**Kick-off memo: 2 t tilting induction furnace**

Jobbing iron foundries need a melting unit that one operator can charge, melt and pour every hour. We'll build a steel shell coreless induction furnace: the tilting body on its fixed frame. Converter, cooling plant, oil pack and tilt desk are the site's. We expect to sell 60 a year.

**Melting**
- 2000 kg of iron a heat, ready within an hour.
- Supply: 1500 kW, 2400 V, 450 Hz, 6.5 kA, through two water-cooled cables. Each lug has four M12 holes on a 60 mm square.

**Place**
- The unit stands in a pit 2700 mm wide. Its platform is level with the charging floor, 2115 mm above the pit's floor.
- At most 8 t, lined and empty, for the site's crane.
- The platform carries 3 kN at the middle of its rear part.

**Pouring**
- The crucible empties completely into a ladle that stands still. The pouring lip may wander 300 mm horizontally at most.
- Full tilt within 50 s, from 110 bar and 29 l/min at G1/2. A frozen charge must be tiltable too.
- A burst hose must not drop the body. It must come down without electricity; the desk has a hand pump.
- People work beneath the raised body, so it needs a mechanical lock.

**Cooling**
- Softened water, 3 bar, 35 °C, up to 50 m³/h, at PN16 DN80 flanges.
- No circuit may return water above 60 °C.
- Loss of water in any one circuit cuts the power within 5 s.

**Service**
- The foundry changes the coil itself, without cutting the structure.
- Expect heat, sparks, slag and dust.

**Cost**
- Works cost of €75,000, with tooling spread over the yearly volume.

Choice of processes and suppliers is open.

The designer's answer:

Positions are in mm from the crucible's axis and the pit's floor; the spout points forward.

**1. A crucible that fits under the charging floor**
2000 kg of liquid iron at about 7000 kg/m³ is 0.286 m³. A 650 bore holds it about 880 deep. With the bottom at 910, the melt stands near 1790, under the coil's top (1858) and the runner (2000). A 550 bore would need 1200 of depth and bring the melt level with the platform. A 750 bore has a third more surface to radiate from. The wall is 109 of rammed silica.

**2. A pouring lip that stays over the ladle**
The tilt axis lies under the spout, 910 forward and 1890 high. The runner's end then turns on a radius of 582 and wanders 206 horizontally over the whole tilt. Trunnions at mid-body, on the crucible's axis, would give a radius of about 1660 and a wander of about 770. At 95 degrees the crucible's wall slopes 5 degrees toward the spout, so it empties.

**3. Plungers between too weak and too slow**
Two single-acting 110 plungers push beside the cage. At 110 bar each gives 9503 mm² × 11 MPa = 104.5 kN. Their lever is 831 upright and 213 at full tilt.
- Lift-off: 2 × 104.5 × 0.831 = 174 kNm, against about 70 (7.75 t at 0.91 m), or 78 to start it against friction.
- Full tilt, frozen charge: 44 kNm, against an estimated 34 from the weight, or 38 to move it against friction.

Plungers of 90 give only 30 kNm there. Plungers of 140 need 30 l of oil, or 62 s. At 110 it is 18.5 l, or 38 s. The centre of mass stays behind the axis, so weight brings the body back and no return oil is needed.

**4. A body that can't fall**
Each cylinder has a pilot-operated holding valve in its port, so a burst hose leaves the oil shut in. One pilot line opens both valves, from the desk or its hand pump, and throttles set the speed. For work beneath, a 50 pin goes through each fork and arm, 150 from the axis. With a frozen charge each bears 33.6 kNm / (2 × 0.15 m) = 112 kN, hence 42CrMo4.

**5. Everything on two beam lines**
Pedestals, cylinders and stands share two 200 × 200 × 8 tubes at ±850. With the risers outside them, the unit is 2380 wide. A separate line for the stands would add 200 a side and make it 2780, too wide for the pit.

**6. A coil cooled in four lengths**
The coil has 18 turns of 30 × 30 × 4 copper tube: 6500 A / 416 mm² = 15.6 A/mm². Two turns come from one 6 m length. The sections have 4, 5, 5 and 4 turns, in series for current and in parallel for water. Coil and lining give off an estimated 380 kW. Five turns take 106 kW, which warms 1.5 l/s by 17 K, to 52 °C. Two sections of nine turns would return 65 °C even at that flow.

**7. Stray field near a steel cage**
Eight yokes of 0.3 sheet return the flux. They cover 8 × 228 of a 2985 circumference, or 61%. Closing the circle would add about 0.85 t and leave under 0.2 t of the crane's limit, with no way out for leads and hoses. A closed copper ring above the coil and a copper plate below it keep the end fields out of the steel.

The cage is open: a pan, eight posts and a top band. Through the posts, 24 bolts press the yokes toward the coil. A closed drum would hide the hoses and their leaks.

**8. A coil that leaves through the mouth**
The mouth's radius is 580, and the coil's farthest point, on its cooling turn's elbows, is at 575.5. The terminal arms reach farther, so they are bolted on with an O-ring round the water's way. Ten bolts with disc springs press the upper ring onto the coil with 10 × 3.88 = 39 kN and keep pressing as ring and coil settle.

**9. Water that tilts with the body**
The manifolds hang on the body under the rear platform, so only six large hoses cross to the fixed risers. Each of the nine return valves has a flow switch. A single switch in the riser would see a blocked coil section as a loss of only 1.5 in 12.8 l/s. The switches also trip on heat, at 56 °C, give or take 2. A trip at 65 would come too late: at two thirds of its flow, where no switch trips on flow yet, a section would return 35 + 1.5 × 17 = 60.5 °C.

**10. A platform that doesn't sag**
A bare 10 mm deck would sag about 16 under 3 kN, taking a strip 1 m wide. Joists of 80 × 43 × 6 channel carry it from a box of 180 channels, which also takes the pivot arms.

**11. Making sixty a year**
The cost aim rules out castings and press tools, whose patterns and dies sixty units would have to repay.
- Frame and cage: sawn S235 sections and cut plate, welded. The cylinders' lugs, the forks and the pivot arms are S355, bored in line after welding.
- Pan shell, band and collar: rolled and seam welded.
- Coil: annealed oxygen-free copper wound on a mandrel, welded, brazed, taped and baked.
- Insulating stays: sawn G10.
- Yokes: sheared strips in 19 stepped packets, between 304 side plates.
- Manifolds and risers: sawn 304 pipe, drilled or milled, and TIG welded.
- Pins and bushes: turned 42CrMo4 and CuSn12.
- Refractories: cast or rammed in place; the upper ring is precast.
- Bought: cylinders, valves, hoses, switches, sensors, terminal box, springs and fasteners.

**12. Order of assembly**
1. Weld, bore and paint the frame; fit oil lines, trip box and tilt sensors.
2. Weld, relieve and bore the cage; press in the bushes.
3. Lay in the copper plate, cast the floor, and lower the yokes through the mouth.
4. Lower the tested coil, centre it with the yoke bolts, and cast the lower ring.
5. Bolt on the terminal arms, grout the coil, and spring down the upper ring.
6. Hang the manifolds and connect the hoses.
7. Pin the cylinders to the frame, bring the body in from the rear, and pin it.
8. Add risers, wings and cables; test water, insulation, trips and tilt.
9. Line and sinter on site.

**13. Check against the brief**
- 2000 kg: met, about 880 deep.
- Heat within an hour: to be tested. 1100 kWh / 1500 kW = 44 min, at 550 kWh/t.
- Supply: 15.6 A/mm² at 6.5 kA; the insulation at 2400 V is to be tested. Cable lugs: met, four 13.5 holes on a 60 square.
- Pit width: met, 2380. Platform level: met, 2115.
- Mass: 7.0 t estimated; to be weighed.
- Platform load: to be tested. The two middle joists see about 45 MPa, but their joint to the girder's web needs a load test.
- Complete emptying: met, 95 degrees. Lip wander: met, 206.
- Tilt time: to be tested. 38 s at full flow, plus a creep over the last 5 degrees.
- Frozen charge: to be tested, 44 against 38 kNm.
- Burst hose and lowering without electricity: provided for, to be tested. Mechanical lock: provided, to be load tested.
- Flanges: met, PN16 DN80. Water flow: 46 m³/h estimated, to be tested. Return temperature: 52 °C calculated for a coil section, to be tested on every circuit, with the return switches' heat trip at 56 °C. The yokes' switch reads only the mixed water of four pairs, so one starved pair could return more than 60 °C unseen; the switches that the pairs still need must trip on heat too.
- Power cut on water loss: missed for a single blocked pair of yokes, and to be tested on each of the nine branches. Four pairs share one branch, so about three quarters of its flow remain, and its switch trips under two thirds. Before release, each pair's outlet must get a flow switch of its own in the trip loop, which the model doesn't have. To be worked out: where the four switches sit in the outlet hoses so that the coil's stray field doesn't disturb them, how their leads reach the return manifold, and a distributor with 14 ports, since all ten are taken.
- Coil change: to be tested, since the coil has only 4.5 of room in the mouth, which is rolled and welded, and the upper ring's copper band, at a radius of 578, only 2. The drawing must limit the mouth's out-of-roundness after welding to suit. The linings, the grout and the lower ring are lost and renewed each time.
- Heat, sparks, slag and dust: to be tested in service.
- Cost: not costed. Material, bought parts, hours and a sixtieth of the year's tooling must be priced against the €75,000 before release. Stock sections, cut plate and two-turn coil lengths serve it.

Trade-offs I accept: the ram margin at full tilt is the thinnest in the drive. The lower ring will crack, so joints place the cracks behind the yokes, where it is backed. Six yoke bolts are short to clear the cylinders and have only 12 of take-up. Yoke bolts and spring stacks need resetting after the first heats and then monthly.

design.py (build123d, millimetres) builds the pieces and their assembly, and ends with product, the parts list, where each made piece names the folder of its shop programs. Its other words: bodies: what moves as one, the first standing still; joins: how the copies of a body hold; joints: a tree, each at 0 in the pose drawn; stops: copies that meet at the end of a range; loops: pins that close a linkage; order: each copy with the way it comes from, and how far; show: about six seconds of the product at work; stands: false if it is held, hung or bolted down; mounted: what a wall, door or bench holds; yearly: how many are made in a year; spec: the ratings, loads, sizes and flows of such a product; drives: what moves each axis; tools: tool points with their payload; harnesses: wires and cables with their ends, holds and runs, cut to length. Part 1 of 6:

FILE: design.py
"""Steel shell coreless induction furnace, 2 t of iron: fixed frame, tilting cage with platform, coil, yokes, lining, water and oil circuits."""

import math

from build123d import *


# The crucible's axis is z; the spout points to +y ("front"), the manifolds hang at -y ("rear").
# Angles round the crucible count from the rear toward +x.

# Stock sections: wide, high, wall (, corner radius)
BASE_TUBE = (200, 200, 8, 16)
POST_TUBE = (140, 80, 8, 12)
HEADER_TUBE = (30, 30, 2, 0)
COIL_TUBE = (30, 30, 4, 0)
CHANNEL_200 = (75, 200, 9)
CHANNEL_180 = (70, 180, 9)
CHANNEL_80 = (43, 80, 6)
CHANNEL_50 = (37, 50, 5)

# Metric fasteners: across flats, head height, nut height, pitch, clearance hole
METRIC = {4: (7, 2.8, 3.2, 0.7, 4.5), 5: (8, 3.5, 4.7, 0.8, 5.5), 6: (10, 4, 5.2, 1, 6.6), 8: (13, 5.3, 6.8, 1.25, 9),
          10: (16, 6.4, 8.4, 1.5, 11), 12: (18, 7.5, 10.8, 1.75, 13.5), 16: (24, 10, 14.8, 2, 18), 20: (30, 12.5, 18, 2.5, 22), 24: (36, 15, 21.5, 3, 26)}
THIN_NUT_H = 10
# Washers: outside, thick, bore
WASHERS, LOCK_WASHERS = {5: (10, 1, 5.3), 10: (20, 2, 10.5), 12: (24, 2.5, 13)}, {5: (9.2, 1.2, 5.4), 10: (18.1, 2.2, 10.7), 12: (21.1, 2.5, 12.7)}
DRILL_POINT = 140
SEAT_PLAY = 0.2  # comes off a turned piece that is slipped into a hole
VENT = 6  # in each hollow that is welded shut
# ISO 228 pipe threads: major diameter, pitch
G14, G12, G34 = (13.16, 1.337), (20.96, 1.814), (26.44, 1.814)

# Fixed frame
TUBE = BASE_TUBE[0]
SIDE_X = 850  # side beams, pedestals, cylinders and stands
INNER_X, OUTER_X = SIDE_X - TUBE / 2, SIDE_X + TUBE / 2
BASE_REAR, BASE_FRONT = -740, 1010
BASE_L = BASE_FRONT - BASE_REAR
BEAM_CAP_T = 8
ANCHORS, ANCHOR_PITCH = 4, 450
ANCHOR_HOLE = 28  # for M24 anchors
ANCHOR_INSET = 50
WINDOW, WINDOW_Z = (100, 50, 8), 58  # long, high, corner radius
ANCHOR_PAD = (60, 60, 25)  # it lifts the nut to the window's sill
VENT_Z = 40
PEDESTAL_H, PEDESTAL_CAP, PEDESTAL_CAP_T = 250, 206, 15
TUBE_SEAM = (8, 0.2)  # wide, proud
REST_Z = TUBE + PEDESTAL_H + PEDESTAL_CAP_T
CORNER_GUSSET, CORNER_GUSSET_Z = (145, 66, 10), 105
FRONT_BEAM_Z = 190
STAND_TOP = 1770
STAND_CAP = (220, 240, 30)
CHEEK_T, CHEEK_FOOT, CHEEK_HEAD = 10, 550, 215
CHEEK_FACE = INNER_X - CHEEK_T
SPLASH_T, SPLASH_Y, SPLASH_TOP = 6, 980, 1750
WING_Y, WING_X, WING_H, WING_T, WING_LIP = 965, 1180, 2090, 5, 40
WING_RAIL_Z, WING_RAIL_L, WING_BOLTS = (373, 1371), 200, (53, 152)

# Tilt axis
PIVOT_Y, PIVOT_Z = BASE_FRONT - TUBE / 2, 1890
TILT = 95
PIVOT_PIN, PIVOT_BUSH, BUSH_FLANGE = 80, 95, (120, 4.5)
BUSH_SEAT = (124, 2)  # spot-faced in each side of an arm
FORK_R, FORK_T, FORK_GAP = 95, 40, 118
FORK_SPAN = FORK_GAP + 2 * FORK_T
ARM_R, ARM_T, ARM_TAIL, ARM_TOE, ARM_RELIEF = 75, 100, 145, 35, 6
PIVOT_END_PLAY = 0.5  # on each side of an arm
PIVOT_SPACER_T = (FORK_GAP - ARM_T) / 2 + BUSH_SEAT[1] - BUSH_FLANGE[1] - PIVOT_END_PLAY
PIN_PLAY, PIN_END, PIN_TIP, PIN_CHAMFER, KEEPER_PLAY = 0.15, 22, 4, 3, 0.3
GREASE_THREAD, GREASE_WAY, GREASE_OUTLET = (10, 1, 10), 8, 5  # M10x1, 10 deep, for a DIN 71412 nipple
BUSH_L, BUSH_PRESS, BUSH_GROOVE = 43, 0.09, (6, 1.5)
# Keeper plates: long, wide, thick, depth in the pin's slot, bolt, bolt spacing, bolt line from the plate's edge
PIVOT_KEEPER = (100, 42, 10, 8, 12, 60, 23)
CYLINDER_KEEPER = (76, 34, 8, 6, 10, 44, 19)

# Lock pins: at full tilt one is pushed through each fork and arm, from outside the frame and in front of the wing
LOCK_R, LOCK_ANGLE, LOCK_EAR_R = 150, 25, 55  # from the tilt axis; degrees up from the front
LOCK_AT = (LOCK_R * math.cos(math.radians(LOCK_ANGLE)), LOCK_R * math.sin(math.radians(LOCK_ANGLE)))
LOCK_PIN, LOCK_PLAY, LOCK_ARM_HOLE = 50, 0.3, 56  # the arm's hole allows for 1.2 degrees of error in the end of the stroke
LOCK_HEAD, LOCK_GROOVE = (66, 16), (8, 4.5)  # across, long; wide, deep
LOCK_TRAVEL, LOCK_SHANK = FORK_GAP + FORK_T + 2 * PIN_TIP, FORK_SPAN + FORK_T + PIN_TIP
LOCK_GUIDE, PLUNGER_AT = (42, 36, 47), 24  # radius, base, reach; the index plunger's distance from the fork
LOCK_GROOVES = (FORK_T - PLUNGER_AT, FORK_T - PLUNGER_AT + LOCK_TRAVEL)  # from the head: locked, drawn back
PLUNGER_THREAD, PLUNGER_HEX, PLUNGER_KNOB = (12, 1.5, 20), (14, 7), (25, 24)  # diameter, pitch, length; across, high
PLUNGER_PIN, PLUNGER_TRAVEL = 6, 6

# Tilt cylinders: single-acting plungers; lengths count from the lower pin
LOW_PIN_Y, LOW_PIN_Z = 350, 280
CYLINDER_L, CYLINDER_LEAN = 1520, 10
TOP_PIN_Y = LOW_PIN_Y - CYLINDER_L * math.sin(math.radians(CYLINDER_LEAN))
TOP_PIN_Z = LOW_PIN_Z + CYLINDER_L * math.cos(math.radians(CYLINDER_LEAN))
CYLINDER_PIN, EYE_R, EYE_W = 50, 45, 60
LUG_R, LUG_T, LUG_GAP = 55, 25, 62
LUG_SPAN = LUG_GAP + 2 * LUG_T
CLEVIS_PLATE, FOOT_LUG_BASE = (164, 280, 20), 160
RAM_D, RAM_FOOT, RAM_TOP, STROKE = 110, 150, 1415, 980
TILTED_PIN = Vector(0, PIVOT_Y, PIVOT_Z) + Vector(0, TOP_PIN_Y - PIVOT_Y, TOP_PIN_Z - PIVOT_Z).rotate(Axis.X, -TILT)
RAM_TRAVEL = (TILTED_PIN - Vector(0, LOW_PIN_Y, LOW_PIN_Z)).length - CYLINDER_L
SPARE_STROKE = STROKE - RAM_TRAVEL  # the pedestals carry the upright body; the end of the stroke stops it at full tilt
BARREL_D, BARREL_BORE, BARREL_FOOT, BARREL_TOP, GLAND_D = 140, 120, 65, 1370, 144
RAM_COLLAR, COLLAR_FLUTE = 40, 8
EYE_THREAD = (48, 2, 60)  # diameter, pitch, length in the ram
OIL_PORT_Z, OIL_PORT_X = 120, 72
GUARD_D, GUARD_WALL, GUARD_FOOT, GUARD_CAP_T, GUARD_HUB = 159, 4, 72, 6, (70, 35)
GUARD_SLOT = 56
OIL_BAR = 110  # the power pack's relief valve

# Oil line
OIL_PIPE, OIL_BEND = (22, 3), 45
OIL_Y, OIL_Z = -714, 52
OIL_END_Y, OIL_END_Z = 100, 80
OIL_HOLE, OIL_HOLE_Z = 56, 56
SPARE_HOLE, SPARE_HOLE_INSET = 24, 46  # in the rear beam, inboard of each pipe
OIL_HOSE = ("black hydraulic hose SAE 100R17 DN12", 21, 8)  # kind, diameter, and the bore of its ISO 12151 ends; it may be bent to R90
OIL_HOSE_BOW = ((704, 255, 100), (695, 325, 165), (712, 348, 260))  # it bows away from the side beam
TEE_X, TEE_L, TEE_SOCKET = -534, 56, 12
OIL_CLAMPS_X = (563, -619)
OIL_LEG_CLAMP = 510  # along each leg, from the corner
OIL_CLAMP, OIL_CLAMP_BOLTS, OIL_CLAMP_GAP, CLAMP_COVER_T = (30, 70, 24), 45, 0.6, 8  # DIN 3015-2, group 4S, for M10
CLAMP_FOOT_T = BASE_REAR + CHANNEL_200[0] - CHANNEL_200[2] - OIL_Y - OIL_CLAMP[2]
OIL_X = INNER_X - CLAMP_FOOT_T - OIL_CLAMP[2]
UNION_L, THROTTLE_L, THROTTLE_DROP = 75, 62, 45
RELIEF_BAR, RELIEF_CAP = 130, (24, 50)  # in each cylinder's valve; across, and high above the port
PILOT_PISTON, PILOT_UNION = (26, 14), (17, 16)  # on that valve's inner end: across, long
PILOT_X, PILOT_CLAMP_X, PILOT_LEG = 520, 400, 110  # the pilot line lies on the front beam
PILOT_Z = FRONT_BEAM_Z + TUBE + CLAMP_FOOT_T + OIL_CLAMP[2]
PILOT_HOSE = ("black hydraulic hose SAE 100R17 DN6", 12, 4)  # it may be bent to R50

# Cage
PAN_R, PAN_T, PAN_Z, FLOOR_Z, PAN_FLOOR_T = 690, 10, 450, 700, 15
PAN_RIB = (580, 160, 12)
WEEP_HOLE, WEEP_RADII = 12, (320, 640)  # between the ribs
RIB_TIE, RIB_TIE_SEAT = (440, 15, 220), 120  # outside, thick, bore; its height over the pan's floor
RIB_TIE_Z = PAN_Z + PAN_FLOOR_T + RIB_TIE_SEAT
FOOT_STIFFENER, FOOT_STIFFENER_Z = (140, 12), 610  # deep, thick
RIB_TOP = PAN_Z + PAN_FLOOR_T + PAN_RIB[1]
FIRST_POST, POST_STEP = 31.5, 38
PAIR_STEP = 180 - 2 * FIRST_POST - POST_STEP  # from the rear pair of posts on one side to the front pair
POSTS = [side * (FIRST_POST + pair + step) for side in (1, -1) for pair in (0, PAIR_STEP) for step in (0, POST_STEP)]
POST_Z, POST_FACE = 518, PAN_R + POST_TUBE[1]
BAND_Z = 1840
YOKE_BOLTS_Z = (906, 1302, 1698)
SLEEVE_D, SLEEVE_L, SLEEVE_THREAD = 48, 86, 40
FOOT_X, FOOT_T, GUSSET_Y, GUSSET_T, GUSSET_H, GUSSET_TOE = 925, 20, 77, 15, 180, 20
BRACKET_Y, BRACKET_Z, BRACKET_L, BRACKET_BOLTS = -937, 616, 300, 250

# Platform
DECK_Z, DECK_T = 2105, 10
DECK_TOP = DECK_Z + DECK_T
DECK_X, DECK_REAR, DECK_FRONT = 1183, -1990, 970
BOX_X, BOX_Y, BOX_Z = 910, 745, DECK_Z - CHANNEL_180[1]
TOP_PLATE_T = 12
CAGE_TOP, BOX_MIDDLE = BOX_Z - TOP_PLATE_T, (BOX_Z + DECK_Z) / 2
EDGE_X, EDGE_REAR, EDGE_FRONT = 1077, -1905, 735
JOIST_Z, JOISTS, JOIST_PITCH = DECK_Z - CHANNEL_80[1] / 2, 4, 590
OUTRIGGERS_Y = (-620, 0, 620)
MOUTH_R, COLLAR_T, COLLAR_FLANGE = 580, 8, (665, 20)
CLAMP_RING, RING_BOLT_R = (500, 680, 20), 635
RING_BOLTS = [35 * (k - 4.5) for k in range(10)]  # between the posts
RING_BOLT, RING_BOLT_HEAD = (16, 280, 57), (38, 8.5, 12)  # DIN 603: thread, length, threaded length; across, high, square neck's depth
RING_BOLT_HOLE, RING_NUT_H = 22, 16.4  # in deck and collar flange; ISO 7042
DUST_SEAL = (25, 12)  # wide, and thick as pressed: the gap under the hold-down ring
RIM_TOP = DECK_TOP + DUST_SEAL[1]
DISC_SPRING, DISC_SPRINGS = (50, 25.4, 2, 2.6), 5  # DIN 2093 B 50: outside, bore, thick, fitted height (3.4 free); so many on each bolt
SPRING_SLEEVE, SPRING_SLEEVE_HEAD, SPRING_SLEEVE_HOLE = (25, 17), (36, 5), 28  # outside and bore; across and thick; in the top plate
SPRING_SLEEVE_L = TOP_PLATE_T + DISC_SPRINGS * DISC_SPRING[3]
WEB_X, WEB_T, WEB_NOTCH = SIDE_X - ARM_T / 2, 12, (66, 15)
POST_RIB_T, POST_RIB_TOE = 10, 25
LIFT_BOSS, LIFT_THREAD, LIFT_PLUG_L = 60, (24, 40), 25
LIFT_POINTS = [(side * (WEB_X - LIFT_BOSS / 2), y) for side in (1, -1) for y in (-560, 440)]  # round the body's centre of mass
BOX_VENT_X = 745

# Spout: the channel's floor starts at the crucible's wall
SPOUT_Z, SPOUT_SLOPE, SPOUT_L = 2000, 17, 1040
SPOUT_W, SPOUT_T, SPOUT_BED, SPOUT_DEPTH, RUNNER_W = 324, 8, 72, 135, 120
LIP_T, LIP_TOP, LIP_MARGIN = 12, 160, 20
RING_GAP = SPOUT_W + 2 * SPOUT_T + 20  # in the hold-down ring

# Coil: a left-hand helix in four water sections
COIL_R, COIL_TOP, COIL_PITCH = 470, 1843, 54
COIL_BORE, COIL_MID = COIL_R - COIL_TUBE[0], COIL_R - COIL_TUBE[0] / 2
BAR_TURNS = 2  # from one 6 m length of tube
END_TURNS, MID_TURNS = 2 * BAR_TURNS, 2 * BAR_TURNS + 1
TURNS = 2 * (END_TURNS + MID_TURNS)
JUNCTIONS = (END_TURNS, END_TURNS + MID_TURNS, END_TURNS + 2 * MID_TURNS)
PLUG_T, PLUG_GAP, COIL_START = 4, 0.26, 2.5  # mm, degrees, degrees
BLEED_HOLE = 5
TAPE_T = 0.4  # mica-glass tape, half lapped and soaked in epoxy; the grouts are poured against it, and are so much thinner than drawn
TAP_ANGLE, TAP_HOLE, TAP_L = 12, 20, 62
LEAD_ANGLE, LEAD_Y = 6, -542
LEAD_X = COIL_R * math.sin(math.radians(LEAD_ANGLE))
TERMINAL_Y, TERMINAL_Z = -800, 1322
TERMINAL, TERMINAL_HOLES = (100, 130, 10), 60
LEAD_FLANGE, LEAD_BLOCK_TAIL = (50, 80, 12), 10  # the bolted joint of lead and arm; the block is so much longer toward its weld
LEAD_SCREW, LEAD_SCREW_GRID, CONE_WASHER = (8, 35), (34, 60), (18, 2, 8.4)  # DIN 6796, pressed flat: outside, thick, bore
LEAD_WAY, LEAD_PORT_DEPTH = 18, 22  # the water's way round the corner in the block
LEAD_SEAL, LEAD_SEAL_GROOVE = (28, 2.5), (3.4, 1.9)  # O-ring's bore and cord; wide, deep
LEAD_JOINT_Y = LEAD_Y - COIL_TUBE[0] / 2
COOLING_Z, COOLING_FROM, COOLING_TO, COOLING_TAPS = 1883, -6.5, 348, (-4.5, -14)
COOLING_PIPE = (19, 2)
COOLING_ELBOW = (565, 88, 38)  # radius of its down leg, drop, bend radius
STACK_TOP = COOLING_Z + COIL_TUBE[1] / 2
STAY = (45, 35)
SPACER_BLOCK = (130, *STAY)
LEAD_POST, LEAD_POST_THREAD = (25, 80), 20  # the insulator that ties the arms to the rear stay: across, long; depth of its two M10
STAYS = {"Rear stay": 0, "Right rear stay": FIRST_POST + POST_STEP / 2, "Right front stay": 180 - FIRST_POST - POST_STEP / 2,
         "Front stay": 180, "Left front stay": 180 + FIRST_POST + POST_STEP / 2, "Left rear stay": 360 - FIRST_POST - POST_STEP / 2}
STUD_D, STUD_L = 10, 50
STUD_FOOT, STUD_FOOT_T = 28, 3
COIL_FOOT = (80, 25)
COIL_FEET = {name: 11 + 90 * k for k, name in enumerate(("Rear coil foot", "Right coil foot", "Front coil foot", "Left coil foot"))}
COIL_SLOPE = COIL_PITCH / (math.tau * COIL_MID)

# Refractories
GROUT_T, SLIP_T = 5, 1
LINING_R = COIL_BORE - GROUT_T - SLIP_T
CRUCIBLE_R, CRUCIBLE_Z, CRUCIBLE_TAPER = 325, 910, (50, 150)
LOWER_RING_TOP, LOWER_RING_BORE = 850, 380  # its ledge lies under the last turn
LOWER_RING_JOINT = (2, 45)  # wide, deep: a card strip behind each yoke, so that it cracks where it is backed
LOWER_RING_RECESS = 130  # high, between the two rear yokes
GROUT_LIFT = (STACK_TOP - LOWER_RING_TOP) / 2  # the coil is grouted in two lifts
RING_SOCKET, RING_SOCKET_FOOT, RING_SOCKET_THREAD = (20, 70), (32, 6), (12, 24)  # cast into the upper ring, for eye bolts
RING_SOCKET_R, RING_SOCKETS = 525, (0, 120, 240)
FARADAY_R, FARADAY_T, FARADAY_INSET = MOUTH_R - 8, 6, 4  # bore, wall, and how far it stays off the upper ring's faces
FARADAY_KEY, FARADAY_KEYS = 30, range(-140, 141, 40)  # holes that key it to the castable
SPOUT_NOTCH_PLAY = 3
PROBE_ANGLE, PROBE_Z, PROBE_D, PROBE_OUT = -44, 485, 10, 28
PROBE_LEAD_END = (-487, -600, 335)
PROBE_DISC, PROBE_WIRE, PROBE_WIRES, PROBE_CIRCLE = (240, 4), 4, 4, 100

# Yokes
YOKE_BACK, YOKE_W, YOKE_H = 556, 228, 1190
YOKE_PACKETS, YOKE_STRIP = 19, 80
PAD_T, PAD_ANGLE, PAD_H = 5, 32, 1195
YOKE_SIDE_T = 6
YOKE_EAR, YOKE_EYE = 34, 14  # how far a side plate's ear stands out behind, and its hole for a shackle
YOKE_FLANK = YOKE_W / 2 + YOKE_SIDE_T
STRAP_H, STRAP_T, STRAP_ANGLE = 100, 12, 2 * math.degrees(math.asin(YOKE_FLANK / YOKE_BACK))
STRAP_RISE = YOKE_BACK - math.sqrt(YOKE_BACK ** 2 - YOKE_FLANK ** 2)
SOCKET = (50, 24, 12)  # diameter, height, depth of its cup
INSULATOR = (40, 36, 14)
THRUST_DISC = (25, 6)
BOLT_TIP = YOKE_BACK + STRAP_T + SOCKET[1] - SOCKET[2] + INSULATOR[1] - INSULATOR[2] + THRUST_DISC[1]
YOKE_BOLT_L, SHORT_YOKE_BOLT_L = 200, 180  # set to 30 Nm, then locked; the short ones clear the cylinders
YOKE_PIPE, YOKE_PIPE_BEND, YOKE_PIPE_Z, YOKE_PIPE_TAIL = (16, 2), 25, (60, 1115), 55
YOKE_PIPE_X = YOKE_FLANK + YOKE_PIPE[0] / 2

# Pipes cast into the floor
SUPPLY_RING_R, RETURN_RING_R, RING_FROM = 658, 622, 37
SUPPLY_NIPPLE, RETURN_NIPPLE, FEED_NIPPLE = 50, 61, 40  # degrees
NIPPLE_TOP = 775
FARADAY_PLATE = (1130, 6, 300)  # outside, thick, bore; it passes the mouth
FARADAY_VENT, FARADAY_VENT_R, FARADAY_VENTS = 20, 360, 12  # they let the air out from under it as the floor is cast
FLOOR_TURN = (546, 5.6, COOLING_PIPE, RIB_TOP + FARADAY_PLATE[1] + COOLING_PIPE[0] / 2)  # radius, angle of its two ends, pipe, height
SHIELD_RING = (630, 16.3, (25, 2.5), RIB_TOP - 32.5)
HOOP_BEND, HOOP_STRAIGHT = 50, 50
PIPE_WRAP, EDGE_WRAP = 0.4, 1  # tape round the hoops and on the Faraday plate's edges leaves them room to grow

# Manifolds and risers: DN80
MAIN, ELBOW_R, END_CAP_T = (89, 3), 114, 3
WATER_BAR = 3
MANIFOLD_X, MANIFOLD_Y, MANIFOLD_FOOT, MANIFOLD_TOP = 555, -985, 998, 1978
LEG_X, LEG_L, LEG_SPIGOTS, SPIGOT_LEAN = 1070, 430, (65, 215, 365), 20
SPIGOT_HOLE, SPIGOT_BORE, SPIGOT_L, SPIGOT_SEAT = 51, 45, 98, 33
BRANCH_TOP, BRANCH_PITCH, BRANCHES, SMALL_ROWS = 1847, 118, 8, (1, 8)
VALVE_OUT, NIPPLE_SEAT = 88, 39  # from the manifold's axis
NIPPLE_THREAD, GAUGE_BORE = 16, 5
BACK_BRANCH, BACK_BRANCH_Z = BRANCHES + 1, 1305  # it serves the shield ring; its valves stand behind the barrels
GAUGE_Z, GAUGE_TEE = 1793, (84, 44)
DRAIN_DROP = 48
HANGER, HANGER_X, HANGER_Y, HANGER_HOLE = (50, 62, 5), 700, -727, 38
HANGER_ANGLE = (60, 6)  # leg, wall
BRACE_Z, BRACE_L, BRACE_MITRE = 1083, 305, 6.5
RISER_X, RISER_Y, RISER_FOOT, RISER_TOP = 1090, 750, 852, 1752
RISER_HEAD_L, RISER_SPIGOTS = 388, (40, 193, 346)
RISER_TAB, RISER_TABS_Z, RISER_TAB_BOLTS = (52, 100, 8), (963, 1458), 54
RISER_LUG_L, RISER_LUG_T, RISER_BOLT_X = 72, 15, 1012
RISER_BOSS, RISER_BOSS_Z = (22, 16), 1106
FLANGE_SETBACK = 6  # of the pipe's end, for the inner seam
FLANGE = (200, 18, 138, 2, 160, 18, 8)  # EN 1092-1 PN16 DN80: rim, thick, raised face and its height, hole circle, hole, count

# Ball valves: thread, bore, length, thread depth, across flats, ball, lever height, lever reach
VALVE_20 = (G34, 20, 62, 14, 32, 28, 60, 105)
VALVE_15 = (G12, 15, 55, 13, 26, 21, 52, 85)
VALVE_STEM = 8
# Hoses: bore, outside
HOSE_25, HOSE_19, HOSE_16 = (25, 36), (19, 29), (16, 24)
HOSE_GRIP, CLIP_AT, CLIP_W, CLIP_WIRE, TAIL_HEX = 44, 16, 12, 2.5, 9
BEAD = (1, 0.5, 6)  # on each pipe end that takes a hose: height at its back and at its tip, length
SWITCH_H = 60
SWITCH_STEM = (6, 50)  # of the temperature switch
SENSOR_PORT = (20, 30)  # on the far side of each return valve: across, and its face from the pipe's axis
FLOW_SWITCH, FLOW_PROBE = (24, 60), (7, 26)  # across and long, from the shoulder
DISTRIBUTOR, DISTRIBUTOR_Z, DISTRIBUTOR_PAD_T, DISTRIBUTOR_SCREWS = (30, 190, 18), 1552, 10, 170  # behind the return manifold
DISTRIBUTOR_PORTS, PORT_PITCH, PORT_SOCKET = 10, 15, (11, 3, 8, 7)  # M8 to IEC 61076-2-104: across, high, bore, deep
GAUGE = (66, 27.5, 42, 9.5)  # case, depth, dial's middle above the shoulder, back behind the stem

# Trip circuit, tilt sensors and earthing
CONDUIT, CONDUIT_HOLE, CONDUIT_OUT = (21.3, 2.6), 21.5, 10  # DN15 pipe
CONDUIT_BUSH = (21, 3, 10, 13)  # flange, its thickness, spigot's length, bore
CONDUITS = {"Platform conduit": 2 * (BOX_Y + CONDUIT_OUT), "Cross conduit": 1100, "Stand conduit": TUBE + 2 * (CHEEK_T + CONDUIT_OUT)}
CONDUIT_X, CONDUIT_LANE = 700, 3.3  # cables that share a conduit lie so far off its axis
LOOP_Y, LOOP_CLIP_Z = 870, 1720  # where the cables that cross the tilt axis come down to their clips on the stands
CABLE_LOOP, STRAP_LOOP = 330, 320  # their free lengths, 15 more than their clips ever stand apart
DROP_CONDUIT, CHEEK_CONDUIT = (LOOP_Y, 1610), (PIVOT_Y, RISER_TABS_Z[0])  # y, z
STAND_HOLE = 25
TRIP_BOX, TRIP_BOX_WALL, TRIP_LID_H, TRIP_BOX_AT = (160, 160, 70), 3, 20, (860, 1170)
TRIP_BOX_EAR, TRIP_BOX_BOLTS, TRIP_LID_INSET, TRIP_PAD = (24, 5), 180, 8, (210, 50, 10)
TRIP_ENTRY_Z, TRIP_ENTRY_PITCH = 35, 32
BOX_EARTH_BOSS, BOX_EARTH_AT, BOX_EARTH_SCREW = (14, 10), (-40, 35), 5  # on the box's rear wall: across, high; along the wall and off the pad
M12_SHELL, M12_CUP, M12_KEY = (12, 1, 12), (8.2, 10), (1.4, 0.8)  # IEC 61076-2-101, male: thread, pitch, high; across, deep; wide, proud
CONTACT_CIRCLE, CONTACT_PIN, CONTACT_ANGLES = 5, (1, 7), (-135, -45, 45, 135)  # across, long; degrees from the key
RAIL, RAIL_L, RAIL_SCREWS, RAIL_SEAT = (35, 27, 7.5, 1), 110, 94, 10  # EN 60715 top-hat rail: over the flanges, over the hat, high, thick
RAIL_TERMINAL, END_STOP = (5.2, 47.7, 37), (8, 44, 30)
TERMINAL_CROWN, BRIDGE_SHAFT, BRIDGE_PIN = 10.5, (3.2, 8), (2, 10)  # high; wide, deep; across, long
# The terminals from the front of the box to its rear. Each clamp takes one wire, and a plug-in bridge joins those of one net.
TERMINAL_NETS = ("LOOP1", "LOOP2", "+24V", "+24V", "+24V", "0V", "0V", "TRIP", "TRIP", "TILTED", "DOWN")
SENSOR, SENSOR_NUT, SENSOR_GAP = (18, 1, 50, 44), (24, 4), 4  # M18x1 to IEC 60947-5-2: its length and its thread's; across flats, high; to the pivot arm
SENSOR_RADII = (125, LOCK_R - (LOCK_ARM_HOLE + SENSOR[0]) / 2)  # from the tilt axis; the arm's lock hole passes outside the second
SENSOR_TILTS = (3, 90)  # the tilts at which the arm's lower edge uncovers them
SENSOR_PLATE, SENSOR_PLATE_X = (23, 6), 768  # rim round the holes, thick
# Cables: kind, diameter, size of a core. Silicone bears the pit's heat and sparks; what runs past the coil is twisted and screened.
FLOW_LEAD = ("4x0.25 silicone cable", 4.8, "0.25 mm2 silicone")
SENSOR_LEAD = ("2x0.34 silicone cable", 4.6, "0.34 mm2 silicone")
SWITCH_CABLE = ("2x0.5 screened silicone cable", 5.5, "0.5 mm2 silicone")
TRUNK_CABLE = ("4x0.34 screened silicone cable", 5.7, "0.34 mm2 silicone")
SOCKET_WIRE, STRAP_WIRE, BOND_WIRE = "0.34 mm2 silicone", "16 mm2 silicone", "6 mm2 silicone"
FLOW_AMPS, LOOP_AMPS, SENSOR_AMPS = 0.04, 0.05, 0.02  # a flow switch's supply, the trip relay, an input of the tilt desk
FIRE_SLEEVE = "red sleeve"  # silicone-coated glass fibre
# Ring terminals: tongue's diameter, hole and thickness; barrel's diameter and length; from the stud to the barrel's mouth
LUGS = {"Earth lug": (20, 10.5, 1.5, 10, 16, 32), "Bond lug M10": (18, 10.5, 1, 6.5, 10, 26), "Bond lug M5": (10, 5.3, 1, 6.5, 10, 20)}
EARTH_BOSS, EARTH_THREAD = (30, 28), (10, 17)
BODY_EARTH_X, BODY_EARTH_Z, BOND_AT, SITE_EARTH_AT, BOX_BOND_AT = -620, 2065, (935, 1500), (900, 520), (730, 960)
MANIFOLD_EARTH_X = 800
# P-clips: bore, from its axis to the screw, straight rubber on the lower leg, and how far the rubber goes round
P_CLIPS = {"Strap clip": (7, 12, 4.3, 278), "Cable clip": (5, 11, 3.5, 272), "Lead clip": (4, 11, 3.2, 268)}
P_CLIP_BAND, P_CLIP_LINER = (12, 0.8, 1.5, 6), (14.4, 1.5, 0.8)  # wide, thick, radius at the upper leg, end beyond the screw; wide, thick, lip
CLIP_TAB, CLIP_TAB_HOLE, CLIP_SCREW = (70, 30, 6), 55, 5
TWIN_TAB_HOLE = CHEEK_FACE + BODY_EARTH_X - P_CLIPS["Strap clip"][1]
CLIP_POST, CLIP_POST_THREAD = (16, 20), (CLIP_SCREW, 8)
CLIP_ASIDE, CLIP_DIP = 37, 50  # a cable bends away from a conduit's mouth to its clip: the tab's distance from the conduit, and the cable's angle
STRAP_TAB_Z = 1965
FORK_CLIP, SENSOR_CLIPS_Y, TRUNK_CLIP = (838, 1865), (810, 838), (LOOP_Y, 1160)  # on the right fork, the right cheek and the left cheek
TIE_BRIDGE = (6, 40, 35, 10)  # rod, between the feet, high, bend radius
SITE_TIE_AT = (TRIP_BOX_AT[0] - TRIP_ENTRY_PITCH, 900)  # under the trip socket, to take the pull of the site's cable
LOOM_ANGLE, LOOM_LEAD_IN = 20, 42  # the flow switches' loom, in degrees inward from the barrel's back; from a switch to where its lead joins
TRUNK_TIE_Z, PLUG_TIE_Z, PLUG_PAIR_Z = 1830, 1700, 1780  # behind the barrels
M8_PLUG_L, FAN_BEND, FAN_STEP = 30, 22, 7  # the leads nest over the distributor's plugs

X, Y, Z = Vector(1, 0, 0), Vector(0, 1, 0), Vector(0, 0, 1)
UP = (Align.CENTER, Align.CENTER, Align.MIN)
DOWN = (Align.CENTER, Align.CENTER, Align.MAX)
SIDES = (1, -1)
HAND = {1: "right", -1: "left"}


# ---------------------------------------------------------------- places and sections

def on(at, z=Z, x=None):
    """The place at a point, with a piece's z (and x) along the given ways."""
    return Plane(origin=at, x_dir=x if x is not None else Y if abs(z.X) > 0.99 else (X - z * X.dot(z)), z_dir=z).location


def polar(radius, angle, z=0):
    return Vector(radius * math.sin(math.radians(angle)), -radius * math.cos(math.radians(angle)), z)


def spoke(radius, angle, z):
    """A place round the crucible: z points outward, y upward."""
    return on(polar(radius, angle, z), polar(1, angle), polar(1, angle + 90))


def axis_of(place, way=Z):
    return (place * Pos(way)).position - place.position


def coil_z(angle):
    """Height of the conductor's middle, so many degrees down the helix."""
    return COIL_TOP - COIL_PITCH * angle / 360


def stud_angles(stay):
    """Where the helix passes a stay."""
    return [a for k in range(TURNS + 1) if COIL_START < (a := stay + 360 * k) < 360 * TURNS - COIL_START]


def spread(count, pitch):
    return [(k - (count - 1) / 2) * pitch for k in range(count)]


def clear(thread):
    return METRIC[thread][4]


def tap_drill(thread):
    return thread - METRIC[thread][3]


def drill_point(d, into=0):
    """Height of the cone that a drill leaves, down to the axis or to a smaller hole."""
    return (d - into) / 2 / math.tan(math.radians(DRILL_POINT / 2))


def branch_z(row):
    return BRANCH_TOP - (row - 1) * BRANCH_PITCH


def box_section(wide, high, wall, corner, hollow=True):
    with BuildSketch() as section:
        if corner:
            RectangleRounded(wide, high, corner)
            RectangleRounded(wide - 2 * wall, high - 2 * wall, corner - wall, mode=Mode.SUBTRACT)
        else:
            Rectangle(wide, high)
            if hollow:
                Rectangle(wide - 2 * wall, high - 2 * wall, mode=Mode.SUBTRACT)
    return section.sketch


def vented_tube(length):
    """A length of the base's tube along z; the vent is in its wall at -y."""
    with BuildPart() as tube:
        extrude(box_section(*BASE_TUBE), length)
        with Locations(on((0, 0, VENT_Z), -Y)):
            Cylinder(VENT / 2, TUBE, align=UP, mode=Mode.SUBTRACT)
    return tube.part


def channel(section, length, start=0, end=0, holes=()):
    """A channel along z, its back on x = 0 and its flanges toward +x. start, end: mitres that shorten the flanges; holes: (y, z, d) in the web."""
    wide, high, wall = section
    first, last = (wide * math.tan(math.radians(mitre)) for mitre in (start, end))
    with BuildPart() as bar:
        with BuildSketch(Plane.XZ):
            Polygon((0, 0), (wide, first), (wide, length - last), (0, length), align=None)
        extrude(amount=high / 2, both=True)
        with Locations((wall + wide / 2, 0, length / 2)):
            Box(wide, high - 2 * wall, length + 2 * wide, mode=Mode.SUBTRACT)
        for y, z, d in holes:
            with Locations(on((0, y, z), X)):
                Cylinder(d / 2, wall, align=UP, mode=Mode.SUBTRACT)
    return bar.part


def plate(wide, high, thick, holes=(), corner=0):
    """A rectangular plate centred on z, from z = 0 up; holes: (x, y, d)."""
    with BuildPart() as flat:
        with BuildSketch():
            RectangleRounded(wide, high, corner) if corner else Rectangle(wide, high)
            for x, y, d in holes:
                with Locations((x, y)):
                    Circle(d / 2, mode=Mode.SUBTRACT)
        extrude(amount=thick)
    return flat.part


def profile_plate(outline, thick):
    with BuildPart() as flat:
        with BuildSketch():
            Polygon(*outline, align=None)
        extrude(amount=thick, dir=Z)
    return flat.part


def disc(outside, thick, bore=0):
    with BuildPart() as flat:
        Cylinder(outside / 2, thick, align=UP)
        if bore:
            Cylinder(bore / 2, thick, align=UP, mode=Mode.SUBTRACT)
    return flat.part


def pipe(size, length, holes=()):
    """A pipe along z; holes: (way, z, d) through one wall."""
    outside, wall = size
    with BuildPart() as tube:
        Cylinder(outside / 2, length, align=UP)
        Cylinder(outside / 2 - wall, length, align=UP, mode=Mode.SUBTRACT)
        for way, z, d in holes:
            with Locations(on((0, 0, z), way)):
                Cylinder(d / 2, outside, align=UP, mode=Mode.SUBTRACT)
    return tube.part


def turned(outline):
    """A piece of the lathe from its half section (radius, z)."""
    with BuildPart() as piece:
        with BuildSketch(Plane.XZ):
            Polygon(*outline, align=None)
        revolve(axis=Axis.Z)
    return piece.part


def blind_hole(d, deep):
    """What a drill takes away below z = 0."""
    return turned([(0, 0), (0, -deep - drill_point(d)), (d / 2, -deep), (d / 2, 0)])


def swept(path, outside, bore=0):
    with BuildPart() as tube:
        with BuildSketch(Plane(origin=path @ 0, z_dir=path % 0)):
            Circle(outside / 2)
            if bore:
                Circle(bore / 2, mode=Mode.SUBTRACT)
        sweep(path=path)
    return tube.part


def bent_path(corners, radius):
    with BuildLine() as path:
        FilletPolyline(*corners, radius=radius)
    return path.wire()


def bent_pipe(size, path):
    outside, wall = size
    return swept(path, outside, outside - 2 * wall)


def arc_bar(section, radius, start, end, holes=()):
    """A section rolled round z between two angles; holes: (place, d) through one wall."""
    with BuildPart() as bar:
        with BuildSketch(Plane(origin=polar(radius, start), x_dir=polar(1, start), z_dir=polar(1, start - 90))):
            add(section)
        revolve(axis=Axis.Z, revolution_arc=end - start)
        for place, d in holes:
            with Locations(place):
                Cylinder(d / 2, 2 * d, align=UP, mode=Mode.SUBTRACT)
    return bar.part


def helix_bar(section, radius, start, end, holes=()):
    """A section wound down the coil's helix between two angles, z = 0 at angle 0; holes: angles of the water taps in the outer wall."""
    fall, laps = COIL_PITCH / 360, math.ceil((end - start) / 180)
    lap = (end - start) / laps
    half_turn = Edge.make_helix(COIL_PITCH, fall * lap, radius, lefthand=True).rotate(Axis.X, 180)
    path = Wire([Pos(0, 0, -fall * (start + k * lap)) * Rot(0, 0, start + k * lap - 90) * half_turn for k in range(laps)])
    with BuildPart() as bar:
        with BuildSketch(Plane(origin=polar(radius, start, -fall * start), x_dir=polar(1, start), z_dir=polar(1, start - 90))):
            add(section)
        sweep(path=path, is_frenet=True)
        for angle in holes:
            with Locations(spoke(radius, angle, -fall * angle)):
                Cylinder(TAP_HOLE / 2, COIL_TUBE[0], align=UP, mode=Mode.SUBTRACT)
    return bar.part


def tangent(radius, point, side):
    """Where a line from the point touches a circle round the origin."""
    angle = math.atan2(point[1], point[0]) + side * math.acos(radius / math.hypot(*point))
    return radius * math.cos(angle), radius * math.sin(angle)


def keeper_bolts(pin, keeper):
    *_, depth, _, spacing, line = keeper
    return [(x, depth - pin / 2 - line) for x in spread(2, spacing)]


def lug(radius, base, reach, thick, pin, keeper=None):
    """A lug with its bore on z and its base at y = -reach; the outer one of a pair is tapped for the keeper."""
    with BuildPart() as ear:
        with BuildSketch():
            Circle(radius)
            left, right = (-base / 2, -reach), (base / 2, -reach)
            Polygon(left, right, tangent(radius, right, 1), tangent(radius, left, -1), align=None)
            with Locations((0, -reach - radius / 2)):
                Rectangle(base, radius, mode=Mode.SUBTRACT)
            Circle(pin / 2, mode=Mode.SUBTRACT)  # H8, bored in line after welding
            if keeper:
                with Locations(*keeper_bolts(pin, keeper)):
                    Circle(keeper[4] / 2, mode=Mode.SUBTRACT)
        extrude(amount=thick)
    return ear.part


def pin_outline(d, span, stock=0):
    """Half section of a pin with its nipple's seat; stock is left on its radius for grinding."""
    r, tip, edge = (d - PIN_PLAY) / 2 + stock, -span - PIN_TIP, PIN_CHAMFER + stock
    thread, pitch, deep = GREASE_THREAD
    core, floor = thread - pitch, PIN_END - deep - 3 * pitch
    return [(0, tip), (r - edge, tip), (r, tip + edge), (r, PIN_END - edge), (r - edge, PIN_END), (thread / 2, PIN_END), (thread / 2, PIN_END - deep),
            (core / 2, PIN_END - deep), (core / 2, floor), (0, floor - drill_point(core))]


def grease_way_depth(span):
    return PIN_END + span / 2 + GREASE_WAY


def greased_pin(d, span, keeper):
    """A pin whose z = 0 is the outer lug's outer face; the keeper lies in its slot, and the grease comes out in the middle: between a pivot's two bushes, or on an eye's unloaded side."""
    with BuildPart() as pin:
        add(turned(pin_outline(d, span)))
        with Locations((0, -d / 2, 0)):
            Box(d, 2 * keeper[3], keeper[2] + KEEPER_PLAY, align=UP, mode=Mode.SUBTRACT)
        with Locations((0, 0, PIN_END)):
            Cylinder(GREASE_WAY / 2, grease_way_depth(span), align=DOWN, mode=Mode.SUBTRACT)
        with Locations(on((0, 0, -span / 2), -Y)):
            Cylinder(GREASE_OUTLET / 2, d, align=UP, mode=Mode.SUBTRACT)
    return pin.part


def keeper_plate(keeper):
    long, wide, thick, _, bolt, spacing, line = keeper
    return plate(long, wide, thick, [(x, wide / 2 - line, clear(bolt)) for x in spread(2, spacing)], 3)


# ---------------------------------------------------------------- fixed frame

def make_side_beam():
    """Along z, its outer wall at +x and its sole at -y: a window over each anchor hole lets the spanner in."""
    with BuildPart() as beam:
        extrude(box_section(*BASE_TUBE), BASE_L / 2, both=True)
        with BuildSketch(Plane.YZ):
            with Locations(*[(WINDOW_Z - TUBE / 2, z) for z in spread(ANCHORS, ANCHOR_PITCH)]):
                RectangleRounded(*WINDOW, rotation=90)
        extrude(amount=TUBE, mode=Mode.SUBTRACT)
        with Locations(*[on((TUBE / 2 - ANCHOR_INSET, -TUBE / 2, z), Y) for z in spread(ANCHORS, ANCHOR_PITCH)]):
            Cylinder(ANCHOR_HOLE / 2, 4 * BASE_TUBE[2], mode=Mode.SUBTRACT)
    return beam.part


def make_anchor_pad():
    """Slid in by the window, and welded to the sole through the anchor's hole."""
    return plate(*ANCHOR_PAD, [(0, 0, ANCHOR_HOLE)])


def make_beam_cap():
    _, _, wall, corner = BASE_TUBE
    return plate(TUBE - wall, TUBE - wall, BEAM_CAP_T, corner=corner - wall / 2)


OIL_HOLES = [(OIL_HOLE_Z - TUBE / 2, INNER_X + side * x, d) for x, d in ((OIL_X, OIL_HOLE), (OIL_X - SPARE_HOLE_INSET, SPARE_HOLE)) for side in SIDES]


def make_rear_beam():
    return channel(CHANNEL_200, 2 * INNER_X, holes=OIL_HOLES)


def make_corner_gusset():
    long, wide, thick = CORNER_GUSSET
    return profile_plate([(0, 0), (long, 0), (long, 10), (10, wide), (0, wide)], thick)


def make_front_beam():
    return vented_tube(2 * CHEEK_FACE)


def make_pedestal():
    """The tube's own seam runs up its wall at -x."""
    with BuildPart() as pedestal:
        add(vented_tube(PEDESTAL_H))
        with Locations((-TUBE / 2, 0, 0)):
            Box(2 * TUBE_SEAM[1], TUBE_SEAM[0], PEDESTAL_H, align=UP)
    return pedestal.part


def make_pedestal_cap():
    return plate(PEDESTAL_CAP, PEDESTAL_CAP, PEDESTAL_CAP_T, corner=5)


def make_stand():
    """The cross hole passes the cheeks' conduit."""
    with BuildPart() as stand:
        add(vented_tube(STAND_TOP - TUBE))
        with Locations(on((0, 0, CHEEK_CONDUIT[1] - TUBE), X)):
            Cylinder(STAND_HOLE / 2, TUBE, mode=Mode.SUBTRACT)
    return stand.part


def make_inner_cheek():
    """The tapered plate on each side of a stand; its origin is its front foot. The hole takes a conduit on the side of the return."""
    with BuildPart() as cheek:
        with BuildSketch():
            Polygon((0, 0), (0, STAND_TOP), (-CHEEK_HEAD, STAND_TOP), (-CHEEK_FOOT, 0), align=None)
            with Locations((CHEEK_CONDUIT[0] - BASE_FRONT, CHEEK_CONDUIT[1])):
                Circle(CONDUIT_HOLE / 2, mode=Mode.SUBTRACT)
        extrude(amount=CHEEK_T)
    return cheek.part

def make_outer_cheek():
    with BuildPart() as cheek:
        add(make_inner_cheek())
        with BuildSketch():
            with Locations((spread(ANCHORS, ANCHOR_PITCH)[-1] - BASE_L / 2, WINDOW_Z)):
                RectangleRounded(*WINDOW)
        extrude(amount=CHEEK_T, mode=Mode.SUBTRACT)
    return cheek.part


def make_stand_cap():
    return plate(*STAND_CAP, corner=10)


def make_inner_fork_plate(keeper=None):
    """The ear at +x takes the lock pin."""
    with BuildPart() as fork:
        add(lug(FORK_R, TUBE, reach := PIVOT_Z - STAND_TOP - STAND_CAP[2], FORK_T, PIVOT_PIN, keeper))
        ear, heel = Vector(LOCK_AT), Vector(TUBE / 2, -reach)
        crest = X.rotate(Axis.Z, LOCK_ANGLE + math.degrees(math.acos((FORK_R - LOCK_EAR_R) / LOCK_R)))
        with BuildSketch():
            Polygon(heel, ear + tangent(LOCK_EAR_R, tuple(heel - ear), 1), ear + crest * LOCK_EAR_R, crest * FORK_R, ear / 2, align=None)
            with Locations(ear):
                Circle(LOCK_EAR_R)
                Circle(LOCK_PIN / 2, mode=Mode.SUBTRACT)  # bored in line after welding
        extrude(amount=FORK_T)
    return fork.part


def make_outer_fork_plate():
    return make_inner_fork_plate(PIVOT_KEEPER)


def make_lock_guide():
    """Welded to an outer fork plate and bored with it, it carries the drawn-back lock pin; the index plunger goes into its base."""
    with BuildPart() as guide:
        add(lug(*LOCK_GUIDE, FORK_T, LOCK_PIN))
        with Locations(on((0, 0, PLUNGER_AT), -Y)):
            Cylinder(PLUNGER_THREAD[0] / 2, LOCK_GUIDE[2], align=UP, mode=Mode.SUBTRACT)
    return guide.part


def make_clevis_plate():
    return plate(*CLEVIS_PLATE, corner=5)


def make_inner_foot_lug(keeper=None):
    return lug(LUG_R, FOOT_LUG_BASE, LOW_PIN_Z - TUBE - CLEVIS_PLATE[2], LUG_T, CYLINDER_PIN, keeper)


def make_outer_foot_lug():
    return make_inner_foot_lug(CYLINDER_KEEPER)


def make_splash_plate():
    return plate(2 * CHEEK_FACE, SPLASH_TOP - FRONT_BEAM_Z - TUBE, SPLASH_T)


def make_wing_rail():
    return channel(CHANNEL_80, WING_RAIL_L, holes=[(0, z, clear(12)) for z in WING_BOLTS])


def make_right_wing():
    """The splash guard beside a stand, its outer edge folded to the rear."""
    wide = WING_X - OUTER_X - CHEEK_T
    with BuildPart() as wing:
        with BuildSketch() as section:
            Polygon((0, 0), (wide - WING_T, 0), (wide - WING_T, WING_T - WING_LIP), (wide, WING_T - WING_LIP), (wide, WING_T), (0, WING_T), align=None)
            fillet(section.vertices().sort_by_distance((wide - WING_T, 0))[0], WING_T)
            fillet(section.vertices().sort_by_distance((wide, WING_T))[0], 2 * WING_T)
        extrude(amount=WING_H)
        with Locations(*[on((x, 0, z), Y) for x in WING_BOLTS for z in WING_RAIL_Z]):
            Cylinder(clear(12) / 2, WING_T, align=UP, mode=Mode.SUBTRACT)
    return wing.part


def make_left_wing():
    with BuildPart() as wing:
        add(make_right_wing())
        mirror(about=Plane.YZ, mode=Mode.REPLACE)
    return wing.part


RISER_LUG_HOLES = [(RISER_BOLT_X - OUTER_X - CHEEK_T - RISER_LUG_L / 2, y, 10) for y in spread(2, RISER_TAB_BOLTS)]
CLAMP_FOOT_HOLES = [(0, y, 10) for y in spread(2, OIL_CLAMP_BOLTS)]


def make_riser_lug():
    return plate(RISER_LUG_L, RISER_TAB[1], RISER_LUG_T, RISER_LUG_HOLES)


def make_clamp_foot():
    return plate(*OIL_CLAMP[:2], CLAMP_FOOT_T, CLAMP_FOOT_HOLES)


# ---------------------------------------------------------------- pivots, cylinders and oil line

def make_pivot_pin():
    return greased_pin(PIVOT_PIN, FORK_SPAN, PIVOT_KEEPER)


def make_cylinder_pin():
    return greased_pin(CYLINDER_PIN, LUG_SPAN, CYLINDER_KEEPER)


def make_lock_pin(grooves=LOCK_GROOVES):
    """Its head's underside is z = 0. With a frozen charge each pin bears 112 kN, and bends with 270 MPa."""
    r, (head, long), edge = (LOCK_PIN - LOCK_PLAY) / 2, LOCK_HEAD, PIN_CHAMFER
    with BuildPart() as pin:
        add(turned([(0, -LOCK_SHANK), (r - edge, -LOCK_SHANK), (r, edge - LOCK_SHANK), (r, 0), (head / 2 - edge, 0), (head / 2, edge), (head / 2, long - edge), (head / 2 - edge, long), (0, long)]))
        for z in grooves:
            with Locations((0, 0, -z - LOCK_GROOVE[0] / 2)):
                add(disc(head, LOCK_GROOVE[0], 2 * (r - LOCK_GROOVE[1])), mode=Mode.SUBTRACT)
    return pin.part


def make_plunger_body():
    """The hexagon's underside is z = 0, the thread below."""
    d, pitch, long = PLUNGER_THREAD
    with BuildPart() as body:
        Cylinder(d / 2, long, align=DOWN)
        chamfer(body.edges().group_by(Axis.Z)[0], 0.6 * pitch)
        add(hexagon(*PLUNGER_HEX))
        Cylinder(PLUNGER_PIN / 2 + 0.03, 4 * long, mode=Mode.SUBTRACT)
    return body.part


def make_plunger_knob():
    """Knob and pin, drawn with the pin out."""
    (across, high), low, tip = PLUNGER_KNOB, PLUNGER_HEX[1] + 0.3, -PLUNGER_THREAD[2] - PLUNGER_TRAVEL
    with BuildPart() as knob:
        add(turned([(0, tip), (PLUNGER_PIN / 2, tip), (PLUNGER_PIN / 2, low), (0.3 * across, low), (0.3 * across, low + high / 3), (across / 2, low + 0.6 * high), (across / 2, low + high), (0, low + high)]))
        fillet(knob.edges().sort_by(Axis.Z)[-1], high / 3)
    return knob.part


def make_pivot_keeper():
    return keeper_plate(PIVOT_KEEPER)


def make_cylinder_keeper():
    return keeper_plate(CYLINDER_KEEPER)


def make_pivot_bush():
    """Two are pressed into each arm; the grease fills the gap between them, and a groove on the side that bears no load leads it along to the flange."""
    bore, seat = (PIVOT_PIN + BUSH_PRESS) / 2, (PIVOT_BUSH + BUSH_PRESS) / 2  # the bore closes to its size as it is pressed in
    (flange, thick), (wide, deep) = BUSH_FLANGE, BUSH_GROOVE
    with BuildPart() as bush:
        add(turned([(bore, 1 - BUSH_L), (bore + 1, -BUSH_L), (seat - 1, -BUSH_L), (seat, 3 - BUSH_L), (seat, 0), (flange / 2, 0), (flange / 2, thick), (bore + 1, thick), (bore, thick - 1)]))
        Box(PIVOT_PIN / 2 + deep, wide, 2 * BUSH_L, align=(Align.MIN, Align.CENTER, Align.CENTER), mode=Mode.SUBTRACT)
    return bush.part


def make_pivot_spacer():
    """It lies between a bush's flange and the fork. Each is turned to the gap that is measured with the body hung, which takes up 4 mm of error either way."""
    return disc(BUSH_FLANGE[0], PIVOT_SPACER_T, PIVOT_PIN + SEAT_PLAY)


def cylinder_eye(neck):
    """An eye round x with its neck toward +z."""
    with BuildPart() as eye:
        with BuildSketch(Plane.YZ):
            Circle(EYE_R)
            Rectangle(EYE_W, neck, align=(Align.CENTER, Align.MIN))
            Circle(CYLINDER_PIN / 2, mode=Mode.SUBTRACT)
        extrude(amount=EYE_W / 2, both=True)
    return eye.part


def make_cylinder_barrel():
    floor = RAM_FOOT - SPARE_STROKE
    gland = floor + RAM_COLLAR + STROKE
    with BuildPart() as barrel:
        add(turned([(0, BARREL_FOOT), (BARREL_D / 2, BARREL_FOOT), (BARREL_D / 2, gland), (GLAND_D / 2, gland), (GLAND_D / 2, BARREL_TOP), (RAM_D / 2 + 0.05, BARREL_TOP),
                    (RAM_D / 2 + 0.05, gland), (BARREL_BORE / 2, gland), (BARREL_BORE / 2, floor), (0, floor)]))
        add(cylinder_eye(BARREL_FOOT))
        with Locations(on((OIL_PORT_X, 0, OIL_PORT_Z), X)):
            Cylinder(17, 20, align=DOWN)
            Cylinder(G12[0] / 2, 15, align=DOWN, mode=Mode.SUBTRACT)  # ISO 1179 port G1/2
            Cylinder(6, OIL_PORT_X, align=DOWN, mode=Mode.SUBTRACT)
        with Locations((0, 0, OIL_PORT_Z - 10)):
            Cylinder(10, floor, align=UP, mode=Mode.SUBTRACT)
    return barrel.part


def make_cylinder_ram():
    """The collar guides it and stops at the gland; flutes let the oil past."""
    d, _, deep = EYE_THREAD
    collar = BARREL_BORE / 2 - 0.1
    with BuildPart() as ram:
        add(turned([(0, RAM_FOOT), (collar, RAM_FOOT), (collar, RAM_FOOT + RAM_COLLAR), (RAM_D / 2, RAM_FOOT + RAM_COLLAR), (RAM_D / 2, RAM_TOP),
                    (d / 2, RAM_TOP), (d / 2, RAM_TOP - deep - 6), (0, RAM_TOP - deep - 6)]))
        with Locations((0, 0, RAM_FOOT)), PolarLocations(collar, 4, 45):
            Cylinder(COLLAR_FLUTE / 2, RAM_COLLAR, align=UP, mode=Mode.SUBTRACT)
    return ram.part


EYE_NECK = CYLINDER_L - RAM_TOP - GUARD_HUB[1]


def make_rod_eye():
    with BuildPart() as eye:
        add(cylinder_eye(EYE_R))
        with Locations((0, 0, EYE_R)):
            Cylinder(EYE_W / 2 - 0.5, EYE_NECK - EYE_R, align=UP)
        with Locations((0, 0, EYE_NECK)):
            Cylinder(EYE_THREAD[0] / 2, GUARD_HUB[1] + EYE_THREAD[2], align=UP)
    return eye.part


def make_ram_guard():
    """The splash sleeve that rises with the ram; a slot in its foot passes the throttle valve."""
    with BuildPart() as guard:
        add(pipe((GUARD_D, GUARD_WALL), RAM_TOP - GUARD_FOOT))
        with BuildSketch(Plane.YZ):
            SlotCenterToCenter(2 * (OIL_PORT_Z - GUARD_FOOT), GUARD_SLOT, rotation=90)
        extrude(amount=GUARD_D, mode=Mode.SUBTRACT)
    return guard.part


def make_guard_cap():
    """It lies on half the guard's wall, which leaves a corner for the seam."""
    return disc(GUARD_D - GUARD_WALL, GUARD_CAP_T, GUARD_HUB[0] + 0.3)


def make_guard_hub():
    """The rod eye clamps it to the ram."""
    bore, (hub, high) = EYE_THREAD[0] / 2 + 0.25, GUARD_HUB
    return turned([(bore, 0), (hub / 2, 0), (hub / 2, high - 2), (hub / 2 - 2, high), (bore + 1, high), (bore, high - 1)])


VALVE_PORT = on((OIL_PORT_X, 0, OIL_PORT_Z), X)


def make_throttle_valve():
    """Screwed into the port along -z; the hose leaves toward -y. Oil goes in freely; its poppet lets it out, through the throttle, only under pressure in the pilot hose on +z."""
    with BuildPart() as valve:
        Box(32, 32, THROTTLE_L, align=UP)
        Cylinder(G12[0] / 2, 13, align=DOWN)
        with Locations(on((0, 0, THROTTLE_L - 16), Y)):
            Cylinder(RELIEF_CAP[0] / 2, RELIEF_CAP[1], align=UP)
        with Locations(on((0, 0, 20), Y)):
            Cylinder(9, 30, align=UP)  # the throttle screw's cap
        with Locations(on((0, 0, THROTTLE_L - 16), -Y)):
            Cylinder(14, THROTTLE_DROP, align=UP)
            Cylinder(OIL_HOSE[2] / 2, THROTTLE_DROP, align=UP, mode=Mode.SUBTRACT)
        with Locations((0, 0, THROTTLE_L - 8)):
            Cylinder(6, 2 * THROTTLE_L, align=DOWN, mode=Mode.SUBTRACT)
        with Locations((0, 0, THROTTLE_L)):
            add(disc(*PILOT_PISTON))
        with Locations((0, 0, THROTTLE_L + PILOT_PISTON[1])):
            add(disc(*PILOT_UNION, PILOT_HOSE[2]))
    return valve.part


def oil_path(side):
    """From its seat in the tee, round the corner and through the rear beam."""
    x = side * OIL_X - TEE_X - side * (TEE_L / 2 - TEE_SOCKET)
    return bent_path([(0, 0, 0), (x, 0, 0), (x, OIL_END_Y - OIL_Y, OIL_END_Z - OIL_Z)], OIL_BEND)


def make_long_oil_pipe():
    return bent_pipe(OIL_PIPE, oil_path(1))


def make_short_oil_pipe():
    return bent_pipe(OIL_PIPE, oil_path(-1))
